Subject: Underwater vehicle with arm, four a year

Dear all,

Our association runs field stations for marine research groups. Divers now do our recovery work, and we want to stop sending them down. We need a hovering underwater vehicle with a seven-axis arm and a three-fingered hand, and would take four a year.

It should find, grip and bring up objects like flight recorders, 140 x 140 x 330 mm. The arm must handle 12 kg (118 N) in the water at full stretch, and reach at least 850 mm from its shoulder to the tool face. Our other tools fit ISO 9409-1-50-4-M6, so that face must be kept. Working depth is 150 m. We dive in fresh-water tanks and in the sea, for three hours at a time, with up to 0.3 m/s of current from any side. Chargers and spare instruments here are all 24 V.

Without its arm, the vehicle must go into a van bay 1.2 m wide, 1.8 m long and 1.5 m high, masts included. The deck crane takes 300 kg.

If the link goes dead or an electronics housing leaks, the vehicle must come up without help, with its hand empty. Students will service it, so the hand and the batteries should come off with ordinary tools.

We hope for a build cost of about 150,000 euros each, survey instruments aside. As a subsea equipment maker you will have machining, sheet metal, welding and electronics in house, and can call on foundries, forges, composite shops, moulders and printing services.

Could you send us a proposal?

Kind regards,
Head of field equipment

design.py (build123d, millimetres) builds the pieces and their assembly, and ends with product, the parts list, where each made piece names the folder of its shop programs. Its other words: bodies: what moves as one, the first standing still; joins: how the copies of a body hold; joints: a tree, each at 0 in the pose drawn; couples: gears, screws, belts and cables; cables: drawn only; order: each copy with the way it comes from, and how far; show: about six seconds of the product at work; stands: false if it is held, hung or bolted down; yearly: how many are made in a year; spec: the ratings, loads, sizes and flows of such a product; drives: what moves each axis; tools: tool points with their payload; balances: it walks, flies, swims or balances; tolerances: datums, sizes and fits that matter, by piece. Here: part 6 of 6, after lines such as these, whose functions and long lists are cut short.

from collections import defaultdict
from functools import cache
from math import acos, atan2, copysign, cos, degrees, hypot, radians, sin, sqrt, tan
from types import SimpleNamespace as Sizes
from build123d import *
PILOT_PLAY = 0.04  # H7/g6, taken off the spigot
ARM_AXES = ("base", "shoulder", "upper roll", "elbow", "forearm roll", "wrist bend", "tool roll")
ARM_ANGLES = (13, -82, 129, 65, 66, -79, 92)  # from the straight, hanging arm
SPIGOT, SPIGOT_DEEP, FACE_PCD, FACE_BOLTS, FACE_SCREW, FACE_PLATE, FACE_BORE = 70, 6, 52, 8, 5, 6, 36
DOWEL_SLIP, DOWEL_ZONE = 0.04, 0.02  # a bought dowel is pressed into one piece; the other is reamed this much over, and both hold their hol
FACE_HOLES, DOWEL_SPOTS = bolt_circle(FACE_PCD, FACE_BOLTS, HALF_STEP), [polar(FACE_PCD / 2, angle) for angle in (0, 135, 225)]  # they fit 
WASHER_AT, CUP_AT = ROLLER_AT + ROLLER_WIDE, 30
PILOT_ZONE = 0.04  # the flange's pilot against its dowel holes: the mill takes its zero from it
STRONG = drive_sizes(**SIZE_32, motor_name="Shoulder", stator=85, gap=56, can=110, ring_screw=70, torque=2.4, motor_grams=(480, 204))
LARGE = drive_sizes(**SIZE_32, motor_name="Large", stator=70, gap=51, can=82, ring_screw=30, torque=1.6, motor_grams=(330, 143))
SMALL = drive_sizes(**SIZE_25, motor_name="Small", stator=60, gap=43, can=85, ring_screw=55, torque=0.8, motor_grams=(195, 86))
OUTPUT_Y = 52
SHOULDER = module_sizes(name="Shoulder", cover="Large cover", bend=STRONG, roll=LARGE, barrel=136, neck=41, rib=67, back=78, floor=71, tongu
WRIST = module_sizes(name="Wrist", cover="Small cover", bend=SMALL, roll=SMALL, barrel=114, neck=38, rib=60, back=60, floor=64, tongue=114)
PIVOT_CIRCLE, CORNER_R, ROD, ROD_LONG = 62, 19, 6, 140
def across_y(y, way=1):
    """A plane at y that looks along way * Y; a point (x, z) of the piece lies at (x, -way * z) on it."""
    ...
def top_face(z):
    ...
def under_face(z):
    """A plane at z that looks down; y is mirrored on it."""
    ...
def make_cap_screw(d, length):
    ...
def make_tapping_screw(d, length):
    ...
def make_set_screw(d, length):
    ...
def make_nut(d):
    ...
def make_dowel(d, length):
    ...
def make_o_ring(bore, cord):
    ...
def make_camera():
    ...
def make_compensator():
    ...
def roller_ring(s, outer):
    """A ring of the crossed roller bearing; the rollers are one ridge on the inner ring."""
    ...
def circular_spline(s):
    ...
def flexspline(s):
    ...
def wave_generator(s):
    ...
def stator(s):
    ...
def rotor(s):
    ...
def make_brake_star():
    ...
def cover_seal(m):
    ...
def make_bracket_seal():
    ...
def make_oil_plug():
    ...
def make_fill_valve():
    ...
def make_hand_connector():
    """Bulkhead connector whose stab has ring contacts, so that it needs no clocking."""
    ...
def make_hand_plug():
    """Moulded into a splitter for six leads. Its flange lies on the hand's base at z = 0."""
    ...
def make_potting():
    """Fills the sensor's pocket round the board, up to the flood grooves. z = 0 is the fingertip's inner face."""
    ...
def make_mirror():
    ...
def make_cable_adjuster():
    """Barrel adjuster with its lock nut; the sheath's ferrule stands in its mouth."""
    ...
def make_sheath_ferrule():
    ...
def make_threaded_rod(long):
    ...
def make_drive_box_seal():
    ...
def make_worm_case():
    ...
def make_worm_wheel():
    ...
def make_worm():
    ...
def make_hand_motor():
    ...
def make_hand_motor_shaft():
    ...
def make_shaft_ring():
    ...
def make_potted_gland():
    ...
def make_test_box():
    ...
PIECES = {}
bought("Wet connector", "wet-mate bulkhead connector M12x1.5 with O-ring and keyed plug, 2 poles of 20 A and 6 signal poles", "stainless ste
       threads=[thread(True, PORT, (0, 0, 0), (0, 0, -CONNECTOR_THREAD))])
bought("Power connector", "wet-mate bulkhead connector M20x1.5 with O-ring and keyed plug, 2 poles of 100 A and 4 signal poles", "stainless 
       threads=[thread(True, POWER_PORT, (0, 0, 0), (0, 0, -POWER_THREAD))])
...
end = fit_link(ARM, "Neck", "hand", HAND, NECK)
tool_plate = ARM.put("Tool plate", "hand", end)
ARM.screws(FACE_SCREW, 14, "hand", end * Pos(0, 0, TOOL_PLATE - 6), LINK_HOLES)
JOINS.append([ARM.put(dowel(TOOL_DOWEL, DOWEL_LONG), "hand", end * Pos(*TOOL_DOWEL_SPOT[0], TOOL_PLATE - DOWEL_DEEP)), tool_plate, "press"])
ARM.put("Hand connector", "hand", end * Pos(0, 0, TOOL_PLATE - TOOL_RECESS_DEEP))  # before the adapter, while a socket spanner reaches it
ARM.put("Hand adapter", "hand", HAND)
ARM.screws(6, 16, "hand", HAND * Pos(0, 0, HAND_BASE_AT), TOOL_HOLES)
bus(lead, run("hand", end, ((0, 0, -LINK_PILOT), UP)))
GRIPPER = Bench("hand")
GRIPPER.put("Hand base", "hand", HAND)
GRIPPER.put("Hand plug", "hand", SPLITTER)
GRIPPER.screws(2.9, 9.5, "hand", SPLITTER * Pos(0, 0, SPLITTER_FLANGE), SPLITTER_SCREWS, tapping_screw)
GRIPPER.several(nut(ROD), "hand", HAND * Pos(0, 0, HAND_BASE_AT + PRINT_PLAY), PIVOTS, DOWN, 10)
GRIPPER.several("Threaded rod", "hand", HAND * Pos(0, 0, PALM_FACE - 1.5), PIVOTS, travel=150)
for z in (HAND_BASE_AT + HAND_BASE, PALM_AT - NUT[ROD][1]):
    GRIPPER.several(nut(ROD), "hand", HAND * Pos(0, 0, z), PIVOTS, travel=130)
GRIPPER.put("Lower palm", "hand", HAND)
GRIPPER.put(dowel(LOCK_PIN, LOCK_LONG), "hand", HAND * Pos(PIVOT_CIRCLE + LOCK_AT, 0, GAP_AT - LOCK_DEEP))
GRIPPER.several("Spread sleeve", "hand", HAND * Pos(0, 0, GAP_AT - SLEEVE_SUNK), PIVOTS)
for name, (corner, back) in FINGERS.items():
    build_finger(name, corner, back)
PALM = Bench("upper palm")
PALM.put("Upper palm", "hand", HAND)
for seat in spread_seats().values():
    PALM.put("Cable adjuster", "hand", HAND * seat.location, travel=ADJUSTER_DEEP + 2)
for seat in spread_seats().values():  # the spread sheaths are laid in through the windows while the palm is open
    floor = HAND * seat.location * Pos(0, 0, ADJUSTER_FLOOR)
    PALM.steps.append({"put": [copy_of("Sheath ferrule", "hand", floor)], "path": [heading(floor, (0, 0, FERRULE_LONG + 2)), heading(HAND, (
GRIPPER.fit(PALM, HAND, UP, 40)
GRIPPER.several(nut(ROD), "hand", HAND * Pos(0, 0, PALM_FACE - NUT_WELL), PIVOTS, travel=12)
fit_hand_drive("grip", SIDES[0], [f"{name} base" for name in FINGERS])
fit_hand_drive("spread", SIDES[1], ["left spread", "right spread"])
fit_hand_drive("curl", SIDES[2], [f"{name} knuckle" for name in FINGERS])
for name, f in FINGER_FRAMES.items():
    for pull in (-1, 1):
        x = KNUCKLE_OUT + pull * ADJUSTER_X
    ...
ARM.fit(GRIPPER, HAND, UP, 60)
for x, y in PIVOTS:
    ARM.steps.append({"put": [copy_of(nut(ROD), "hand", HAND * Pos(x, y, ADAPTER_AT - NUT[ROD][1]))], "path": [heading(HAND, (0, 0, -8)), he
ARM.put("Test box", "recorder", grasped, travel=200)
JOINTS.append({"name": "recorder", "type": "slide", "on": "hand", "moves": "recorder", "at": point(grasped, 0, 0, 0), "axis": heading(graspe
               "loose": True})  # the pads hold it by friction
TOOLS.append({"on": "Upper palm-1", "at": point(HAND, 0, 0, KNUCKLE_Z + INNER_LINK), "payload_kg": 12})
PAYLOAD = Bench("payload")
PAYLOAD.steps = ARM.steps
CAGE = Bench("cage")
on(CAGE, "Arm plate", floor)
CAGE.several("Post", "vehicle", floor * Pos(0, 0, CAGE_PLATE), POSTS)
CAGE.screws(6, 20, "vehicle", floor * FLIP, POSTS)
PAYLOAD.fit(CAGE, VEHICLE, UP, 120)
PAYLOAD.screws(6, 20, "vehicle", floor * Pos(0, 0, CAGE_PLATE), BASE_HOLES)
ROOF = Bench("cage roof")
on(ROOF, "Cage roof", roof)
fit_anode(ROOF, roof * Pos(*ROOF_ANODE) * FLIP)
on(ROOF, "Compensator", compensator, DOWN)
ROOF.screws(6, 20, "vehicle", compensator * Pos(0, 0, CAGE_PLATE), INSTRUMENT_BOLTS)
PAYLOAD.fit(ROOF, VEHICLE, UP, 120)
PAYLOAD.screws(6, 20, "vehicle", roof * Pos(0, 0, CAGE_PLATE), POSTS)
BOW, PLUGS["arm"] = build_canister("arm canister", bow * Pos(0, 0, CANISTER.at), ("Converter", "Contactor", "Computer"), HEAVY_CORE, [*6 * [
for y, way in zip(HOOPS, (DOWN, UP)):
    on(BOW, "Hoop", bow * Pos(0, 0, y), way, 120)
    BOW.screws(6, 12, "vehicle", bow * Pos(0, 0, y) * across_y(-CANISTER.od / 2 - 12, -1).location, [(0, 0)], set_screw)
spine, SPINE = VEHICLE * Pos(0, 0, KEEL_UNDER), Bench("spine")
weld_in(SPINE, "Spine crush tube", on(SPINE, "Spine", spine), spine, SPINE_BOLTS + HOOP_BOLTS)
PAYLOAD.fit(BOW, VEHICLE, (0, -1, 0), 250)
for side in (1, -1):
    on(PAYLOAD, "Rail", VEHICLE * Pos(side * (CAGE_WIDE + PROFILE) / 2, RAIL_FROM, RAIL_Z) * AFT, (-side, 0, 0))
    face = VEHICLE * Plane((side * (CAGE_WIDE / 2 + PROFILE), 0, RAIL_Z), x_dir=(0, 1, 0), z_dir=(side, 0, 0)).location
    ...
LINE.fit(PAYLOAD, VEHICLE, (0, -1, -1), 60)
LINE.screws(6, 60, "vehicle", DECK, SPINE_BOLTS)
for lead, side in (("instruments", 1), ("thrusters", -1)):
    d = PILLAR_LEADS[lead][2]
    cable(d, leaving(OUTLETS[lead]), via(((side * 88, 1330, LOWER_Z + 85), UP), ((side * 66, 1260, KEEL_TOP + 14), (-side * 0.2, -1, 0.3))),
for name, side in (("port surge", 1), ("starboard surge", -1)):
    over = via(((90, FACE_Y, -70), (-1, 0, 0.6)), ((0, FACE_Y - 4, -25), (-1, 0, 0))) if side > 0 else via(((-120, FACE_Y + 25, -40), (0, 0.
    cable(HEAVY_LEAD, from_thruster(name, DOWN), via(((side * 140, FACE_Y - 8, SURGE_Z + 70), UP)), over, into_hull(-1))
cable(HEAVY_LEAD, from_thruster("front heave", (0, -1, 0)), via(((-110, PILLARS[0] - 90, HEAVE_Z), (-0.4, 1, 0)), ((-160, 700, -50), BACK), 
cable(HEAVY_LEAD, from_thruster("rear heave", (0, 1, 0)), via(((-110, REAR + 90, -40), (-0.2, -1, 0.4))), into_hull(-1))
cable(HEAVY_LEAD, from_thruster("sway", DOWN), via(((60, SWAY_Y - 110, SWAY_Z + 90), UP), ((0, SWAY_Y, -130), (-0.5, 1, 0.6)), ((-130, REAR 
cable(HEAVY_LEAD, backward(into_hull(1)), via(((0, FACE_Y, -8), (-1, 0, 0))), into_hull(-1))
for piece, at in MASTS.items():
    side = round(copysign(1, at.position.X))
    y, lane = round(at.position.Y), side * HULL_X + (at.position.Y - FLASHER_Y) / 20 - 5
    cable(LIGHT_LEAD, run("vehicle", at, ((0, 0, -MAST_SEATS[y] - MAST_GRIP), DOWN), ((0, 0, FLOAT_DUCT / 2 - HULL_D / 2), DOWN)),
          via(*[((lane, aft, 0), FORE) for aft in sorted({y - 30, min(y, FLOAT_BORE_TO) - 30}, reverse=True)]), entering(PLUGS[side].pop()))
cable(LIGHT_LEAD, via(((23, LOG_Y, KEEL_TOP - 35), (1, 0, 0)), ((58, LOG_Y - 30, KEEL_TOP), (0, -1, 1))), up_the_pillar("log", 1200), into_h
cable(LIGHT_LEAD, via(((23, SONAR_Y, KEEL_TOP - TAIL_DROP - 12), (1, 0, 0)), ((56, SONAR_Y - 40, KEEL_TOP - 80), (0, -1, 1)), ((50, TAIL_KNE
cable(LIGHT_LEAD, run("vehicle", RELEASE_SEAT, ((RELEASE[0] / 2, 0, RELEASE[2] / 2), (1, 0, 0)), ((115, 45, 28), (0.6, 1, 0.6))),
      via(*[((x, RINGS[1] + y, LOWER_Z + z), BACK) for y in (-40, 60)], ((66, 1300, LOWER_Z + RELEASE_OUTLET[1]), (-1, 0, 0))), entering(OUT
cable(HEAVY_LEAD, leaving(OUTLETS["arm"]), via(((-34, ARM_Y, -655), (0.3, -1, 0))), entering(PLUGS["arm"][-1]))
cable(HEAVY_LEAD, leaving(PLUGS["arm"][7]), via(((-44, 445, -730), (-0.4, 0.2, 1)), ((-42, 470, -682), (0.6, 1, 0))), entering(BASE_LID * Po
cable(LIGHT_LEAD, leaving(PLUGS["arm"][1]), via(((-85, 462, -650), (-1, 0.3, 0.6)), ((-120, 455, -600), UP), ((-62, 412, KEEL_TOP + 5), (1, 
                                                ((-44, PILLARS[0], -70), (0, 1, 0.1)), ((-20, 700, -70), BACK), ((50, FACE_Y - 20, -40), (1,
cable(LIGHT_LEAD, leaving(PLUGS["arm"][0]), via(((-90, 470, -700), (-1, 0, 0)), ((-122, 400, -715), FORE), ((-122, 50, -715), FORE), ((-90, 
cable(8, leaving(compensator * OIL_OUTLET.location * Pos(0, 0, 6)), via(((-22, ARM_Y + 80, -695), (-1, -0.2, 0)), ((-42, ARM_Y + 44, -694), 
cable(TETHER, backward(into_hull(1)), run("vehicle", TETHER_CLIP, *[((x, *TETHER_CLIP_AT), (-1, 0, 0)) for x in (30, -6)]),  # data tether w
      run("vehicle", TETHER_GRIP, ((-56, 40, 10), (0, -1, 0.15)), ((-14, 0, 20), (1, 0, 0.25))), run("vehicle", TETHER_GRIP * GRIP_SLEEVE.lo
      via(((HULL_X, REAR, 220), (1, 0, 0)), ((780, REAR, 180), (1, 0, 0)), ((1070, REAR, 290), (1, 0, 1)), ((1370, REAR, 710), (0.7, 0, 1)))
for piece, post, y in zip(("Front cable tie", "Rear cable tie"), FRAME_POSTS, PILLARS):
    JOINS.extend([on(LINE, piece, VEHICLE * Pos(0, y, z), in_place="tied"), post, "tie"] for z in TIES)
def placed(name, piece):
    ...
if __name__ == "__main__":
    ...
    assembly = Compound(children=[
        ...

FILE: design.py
        *placed("Shoulder stator", stator(STRONG)),  # Shoulder stator
        *placed("Shoulder rotor", rotor(STRONG)),  # Shoulder rotor
        *placed("Large cover seal", cover_seal(SHOULDER)),  # Large cover seal
        *placed("Oil plug", make_oil_plug()),  # Oil plug
        *placed("Bracket seal", make_bracket_seal()),  # Bracket seal
        *placed("Fill valve", make_fill_valve()),  # Fill valve
        *placed("Small roller outer ring", roller_ring(SMALL, True)),  # Small roller outer ring
        *placed("Small roller inner ring", roller_ring(SMALL, False)),  # Small roller inner ring
        *placed("Small flexspline", flexspline(SMALL)),  # Small flexspline
        *placed("Small circular spline", circular_spline(SMALL)),  # Small circular spline
        *placed("Small stator", stator(SMALL)),  # Small stator
        *placed("Small rotor", rotor(SMALL)),  # Small rotor
        *placed("Small wave generator", wave_generator(SMALL)),  # Small wave generator
        *placed("Small brake star", make_brake_star()),  # Small brake star
        *placed("Small cover seal", cover_seal(WRIST)),  # Small cover seal
        *placed("Threaded rod", make_threaded_rod(ROD_LONG)),  # Threaded rod
        *placed("Mirror", make_mirror()),  # Mirror
        *placed("Potting", make_potting()),  # Potting
        *placed("Hand connector", make_hand_connector()),  # Hand connector
        *placed("Hand plug", make_hand_plug()),  # Hand plug
        *placed("Cable adjuster", make_cable_adjuster()),  # Cable adjuster
        *placed("Sheath ferrule", make_sheath_ferrule()),  # Sheath ferrule
        *placed("Worm case", make_worm_case()),  # Worm case
        *placed("Worm wheel", make_worm_wheel()),  # Worm wheel
        *placed("Worm", make_worm()),  # Worm
        *placed("Hand motor", make_hand_motor()),  # Hand motor
        *placed("Hand motor shaft", make_hand_motor_shaft()),  # Hand motor shaft
        *placed("Potted gland", make_potted_gland()),  # Potted gland
        *placed("Drive box seal", make_drive_box_seal()),  # Drive box seal
        *placed("Shaft ring", make_shaft_ring()),  # Shaft ring
        *placed("Test box", make_test_box()),  # Test box
        *placed("Compensator", make_compensator()),  # Compensator
        *placed("Camera", make_camera()),  # Camera
        *placed("Screw M8x80", make_cap_screw(8, 80)),  # Screw M8x80
        *placed("Nut M8", make_nut(8)),  # Nut M8
        *placed("Screw M4x10", make_cap_screw(4, 10)),  # Screw M4x10
        *placed("Screw M4x8", make_cap_screw(4, 8)),  # Screw M4x8
        *placed("O ring 162x1.5", make_o_ring(162, 1.5)),  # O ring 162x1.5
        *placed("Screw M4x25", make_cap_screw(4, 25)),  # Screw M4x25
        *placed("Screw M4x16", make_cap_screw(4, 16)),  # Screw M4x16
        *placed("Screw M8x130", make_cap_screw(8, 130)),  # Screw M8x130
        *placed("Screw M6x16", make_cap_screw(6, 16)),  # Screw M6x16
        *placed("Screw M6x20", make_cap_screw(6, 20)),  # Screw M6x20
        *placed("Screw M5x10", make_cap_screw(5, 10)),  # Screw M5x10
        *placed("Screw M5x12", make_cap_screw(5, 12)),  # Screw M5x12
        *placed("Screw M6x45", make_cap_screw(6, 45)),  # Screw M6x45
        *placed("Nut M6", make_nut(6)),  # Nut M6
        *placed("Set screw M8x16", make_set_screw(8, 16)),  # Set screw M8x16
        *placed("Screw M6x30", make_cap_screw(6, 30)),  # Screw M6x30
        *placed("O ring 222x1.5", make_o_ring(222, 1.5)),  # O ring 222x1.5
        *placed("Screw M4x30", make_cap_screw(4, 30)),  # Screw M4x30
        *placed("Screw M5x30", make_cap_screw(5, 30)),  # Screw M5x30
        *placed("Screw M8x45", make_cap_screw(8, 45)),  # Screw M8x45
        *placed("O ring 90x1.5", make_o_ring(90, 1.5)),  # O ring 90x1.5

        *placed("Screw M3x12", make_cap_screw(3, 12)),  # Screw M3x12
        *placed("Dowel 6x12", make_dowel(6, 12)),  # Dowel 6x12
        *placed("Dowel 4x10", make_dowel(4, 10)),  # Dowel 4x10
        *placed("Hardened dowel 5x18", make_dowel(5, 18)),  # Hardened dowel 5x18
        *placed("Hardened dowel 4x16", make_dowel(4, 16)),  # Hardened dowel 4x16
        *placed("Screw M8x20", make_cap_screw(8, 20)),  # Screw M8x20
        *placed("Screw M3x20", make_cap_screw(3, 20)),  # Screw M3x20
        *placed("Screw M3x10", make_cap_screw(3, 10)),  # Screw M3x10
        *placed("Screw M2.5x6", make_cap_screw(2.5, 6)),  # Screw M2.5x6
        *placed("Screw M3x6", make_cap_screw(3, 6)),  # Screw M3x6
        *placed("O ring 110x1.5", make_o_ring(110, 1.5)),  # O ring 110x1.5
        *placed("O ring 67x2", make_o_ring(67, 2)),  # O ring 67x2
        *placed("Screw M5x20", make_cap_screw(5, 20)),  # Screw M5x20
        *placed("O ring 84x1.5", make_o_ring(84, 1.5)),  # O ring 84x1.5
        *placed("Screw M3x16", make_cap_screw(3, 16)),  # Screw M3x16
        *placed("Screw M5x14", make_cap_screw(5, 14)),  # Screw M5x14
        *placed("O ring 68x1.5", make_o_ring(68, 1.5)),  # O ring 68x1.5
        *placed("Screw M5x25", make_cap_screw(5, 25)),  # Screw M5x25
        *placed("Screw M5x70", make_cap_screw(5, 70)),  # Screw M5x70
        *placed("O ring 80x1.5", make_o_ring(80, 1.5)),  # O ring 80x1.5
        *placed("Screw M4x55", make_cap_screw(4, 55)),  # Screw M4x55
        *placed("O ring 85x1.5", make_o_ring(85, 1.5)),  # O ring 85x1.5
        *placed("Screw M4x20", make_cap_screw(4, 20)),  # Screw M4x20
        *placed("Dowel 5x28", make_dowel(5, 28)),  # Dowel 5x28
        *placed("Dowel 6x24", make_dowel(6, 24)),  # Dowel 6x24
        *placed("Dowel 5x20", make_dowel(5, 20)),  # Dowel 5x20
        *placed("Tapping screw 2.2x6.5", make_tapping_screw(2.2, 6.5)),  # Tapping screw 2.2x6.5
        *placed("Nut M4", make_nut(4)),  # Nut M4
        *placed("Screw M4x45", make_cap_screw(4, 45)),  # Screw M4x45
        *placed("Tapping screw 3.5x16", make_tapping_screw(3.5, 16)),  # Tapping screw 3.5x16
        *placed("Screw M3x25", make_cap_screw(3, 25)),  # Screw M3x25
        *placed("Screw M3x8", make_cap_screw(3, 8)),  # Screw M3x8
        *placed("Tapping screw 2.9x16", make_tapping_screw(2.9, 16)),  # Tapping screw 2.9x16
        *placed("Tapping screw 2.9x9.5", make_tapping_screw(2.9, 9.5)),  # Tapping screw 2.9x9.5
        *placed("Set screw M6x12", make_set_screw(6, 12)),  # Set screw M6x12
        *placed("Screw M5x45", make_cap_screw(5, 45)),  # Screw M5x45
        *placed("Nut M5", make_nut(5)),  # Nut M5
        *placed("Screw M6x60", make_cap_screw(6, 60)),  # Screw M6x60
    ])


def thrust(surge, heave, sway):
    """Propeller angles in degrees, from turns."""
    return {name: 360 * (surge if "surge" in name else heave if "heave" in name else sway) for name in THRUSTERS}


def arm_pose(*angles):
    return {name: angle - drawn for name, angle, drawn in zip(ARM_AXES, angles, ARM_ANGLES)}


def dowel_holes(face, spots):
    """What the drawing asks of a pattern of dowel holes."""
    return [{"at": point(face.location, *spot, -FACE_PLATE / 2), "size": "H7", "position": DOWEL_ZONE} for spot in spots]


TOLERANCES = {name: {"features": dowel_holes(top_face(FACE_PLATE), DOWEL_SPOTS)} for name in ("Neck", "Upper link", "Forearm link")}
TOLERANCES["Bracket"] = {"features": dowel_holes(across_y(OUTPUT_Y, -1), DOWEL_SPOTS)}
for s in (LARGE, SMALL):
    cup_pilot = {"at": [(s.boss_bore - PILOT_PLAY) / 2, 0, CUP_AT], "position": PILOT_ZONE}
    TOLERANCES[f"{s.name} output flange"] = {"features": [cup_pilot, *dowel_holes(under_face(0), DOWEL_SPOTS), *dowel_holes(top_face(WASHER_AT), s.cup_dowels)]}

product = {
    "name": "Hovering underwater vehicle with seven-axis arm and three-fingered hand",
    "yearly": 4,
    "pieces": PIECES,
    "bodies": dict(BODIES),
    "joins": JOINS,  # all screws and nuts are A4-80; those in metal are set with thread locker
    "joints": JOINTS,
    "couples": COUPLES,
    "drives": DRIVES,
    "tools": TOOLS,
    "tolerances": TOLERANCES,
    # Supply: four 25.9 V packs in parallel, 2.2 kWh, each with protection, fuse and thermistor, on one bus to the switch unit. The main switch on the rear cap
    #   opens its isolator, which leaves all four outlets dead; behind it each outlet has a fuse: thrusters 80 A, arm 20 A, instruments 5 A, ballast release 1 A.
    # Thruster rail, 21 to 29 V, 72 A at most: power connectors (100 A) and two 10 mm2 cores to the starboard contactor and on to the fuse block,
    #   then one 15 A fuse, wet connector (20 A) and pair of 2.5 mm2 cores to each thruster's own controller (14 A at most).
    # Instrument rail, 24 V 3 A: port converter for computer, attitude unit, log, sonar and antenna. The starboard converter, for modem and flasher, is fed ahead of its contactor.
    # Arm rail, 24 V 10.5 A, 15 A peak: front outlet, converter, contactor, base connector, then from board to board through the hollow shafts, on two cores and two contacts (8.5 A each) a pole.
    #   Payload computer and camera are fed ahead of the contactor. Behind it the brake chopper takes what a sinking load gives back (70 W), and each board has a suppressor.
    #   Each joint board has the bridge for its motor (10.5 A, 15.5 A peak, on 1.5 mm2 cores), the output for its brake (0.1 A), and the inputs for Hall sensors, winding thermistor and rotor encoder.
    #   Its angle sensor reads the magnet on the output's guide tube, so every axis knows its angle at power-up. The controller keeps the sum of all axes within 250 W.
    #   The bus's contacts go into their plugs after the cores are threaded through the shafts.
    #   The rail leaves the tool plate by the splitter for the three hand motors (1 A peak each, controllers built in) and the three fingertip boards, each behind a fuse of its own.
    # Data: CAN beside the power pair in every lead; Ethernet from the port computer to the tether and to the payload computer, which reads the camera.
    #   Each bus ends in 120 ohm: the arm's at the payload computer and in the hand's splitter, the vehicle's at the fuse block and in the ballast release.
    # Stop: a stop command on the tether drops the thrusters' contactor and lets the arm's brakes fall in; the hand opens, and the arm's contactor drops 10 s later.
    #   With its hand empty the vehicle floats up. Computers, modem and flasher stay powered. On deck the main switch cuts everything.
    # Abort: a wet probe in any of the four dry housings, a dead tether or a silent bus stops the arm and opens the hand in the same way. The watchdog of the thrusters' contactor then runs out in 0.5 s,
    #   but from 5 m of water down the pressure switch holds that contactor closed, by two signal poles of the thrusters' feed. A stop command overrules it.
    #   After 2 s the heave thrusters drive up with 260 N, which their controllers do by themselves when the bus is silent.
    #   Once armed for the dive, the release lets the drop weight go on an abort, on the modem's command, or by its own cell when its supply fails: that leaves 5.8 kg of lift,
    #   and a canister takes in 5.2 litres at most. The tether's grip bears the vehicle's hauling in.
    "cables": CABLES,
    "order": LINE.steps,
    "balances": True,
    "stands": False,  # nothing holds it: filled it weighs 209 kg, and it hovers in fresh water with 1.5 kg of buoyancy to spare; five more trim weights go on for the sea
    "show": [
        {"move": {"thumb base": 22, "thumb knuckle": 15, "left spread": -15, **thrust(0, 1, 0)}, "seconds": 0.6},
        {"move": {"thumb base": 0, "thumb knuckle": 0, "left spread": 0, **thrust(0, 2, 1)}, "seconds": 0.6},
        {"move": {**arm_pose(35, -92, 140, 45, 40, -45, 92), **thrust(1, 4, 1)}, "seconds": 1.1},
        {"move": {**arm_pose(100, -66, 145, 40, 20, -15, 60), **thrust(4, 5, 1)}, "seconds": 1.4},
        {"move": {**arm_pose(80, -50, 120, 60, 60, 20, -90), **thrust(6, 6, 2)}, "seconds": 1},
        {"move": {**arm_pose(35, -92, 140, 45, 40, -45, 60), **thrust(8, 7, 3)}, "seconds": 1.2},
        {"move": {**arm_pose(*ARM_ANGLES), **thrust(8, 8, 3)}, "seconds": 0.6},
    ],
    "spec": {
        "grams": 172500,
        "volts": 24,
        "ip": 68,
        "mates": [["Tool plate-1", "PCD 50"]],
        "loads": [{"on": "Upper palm-1", "newtons": 118}],
    },
}
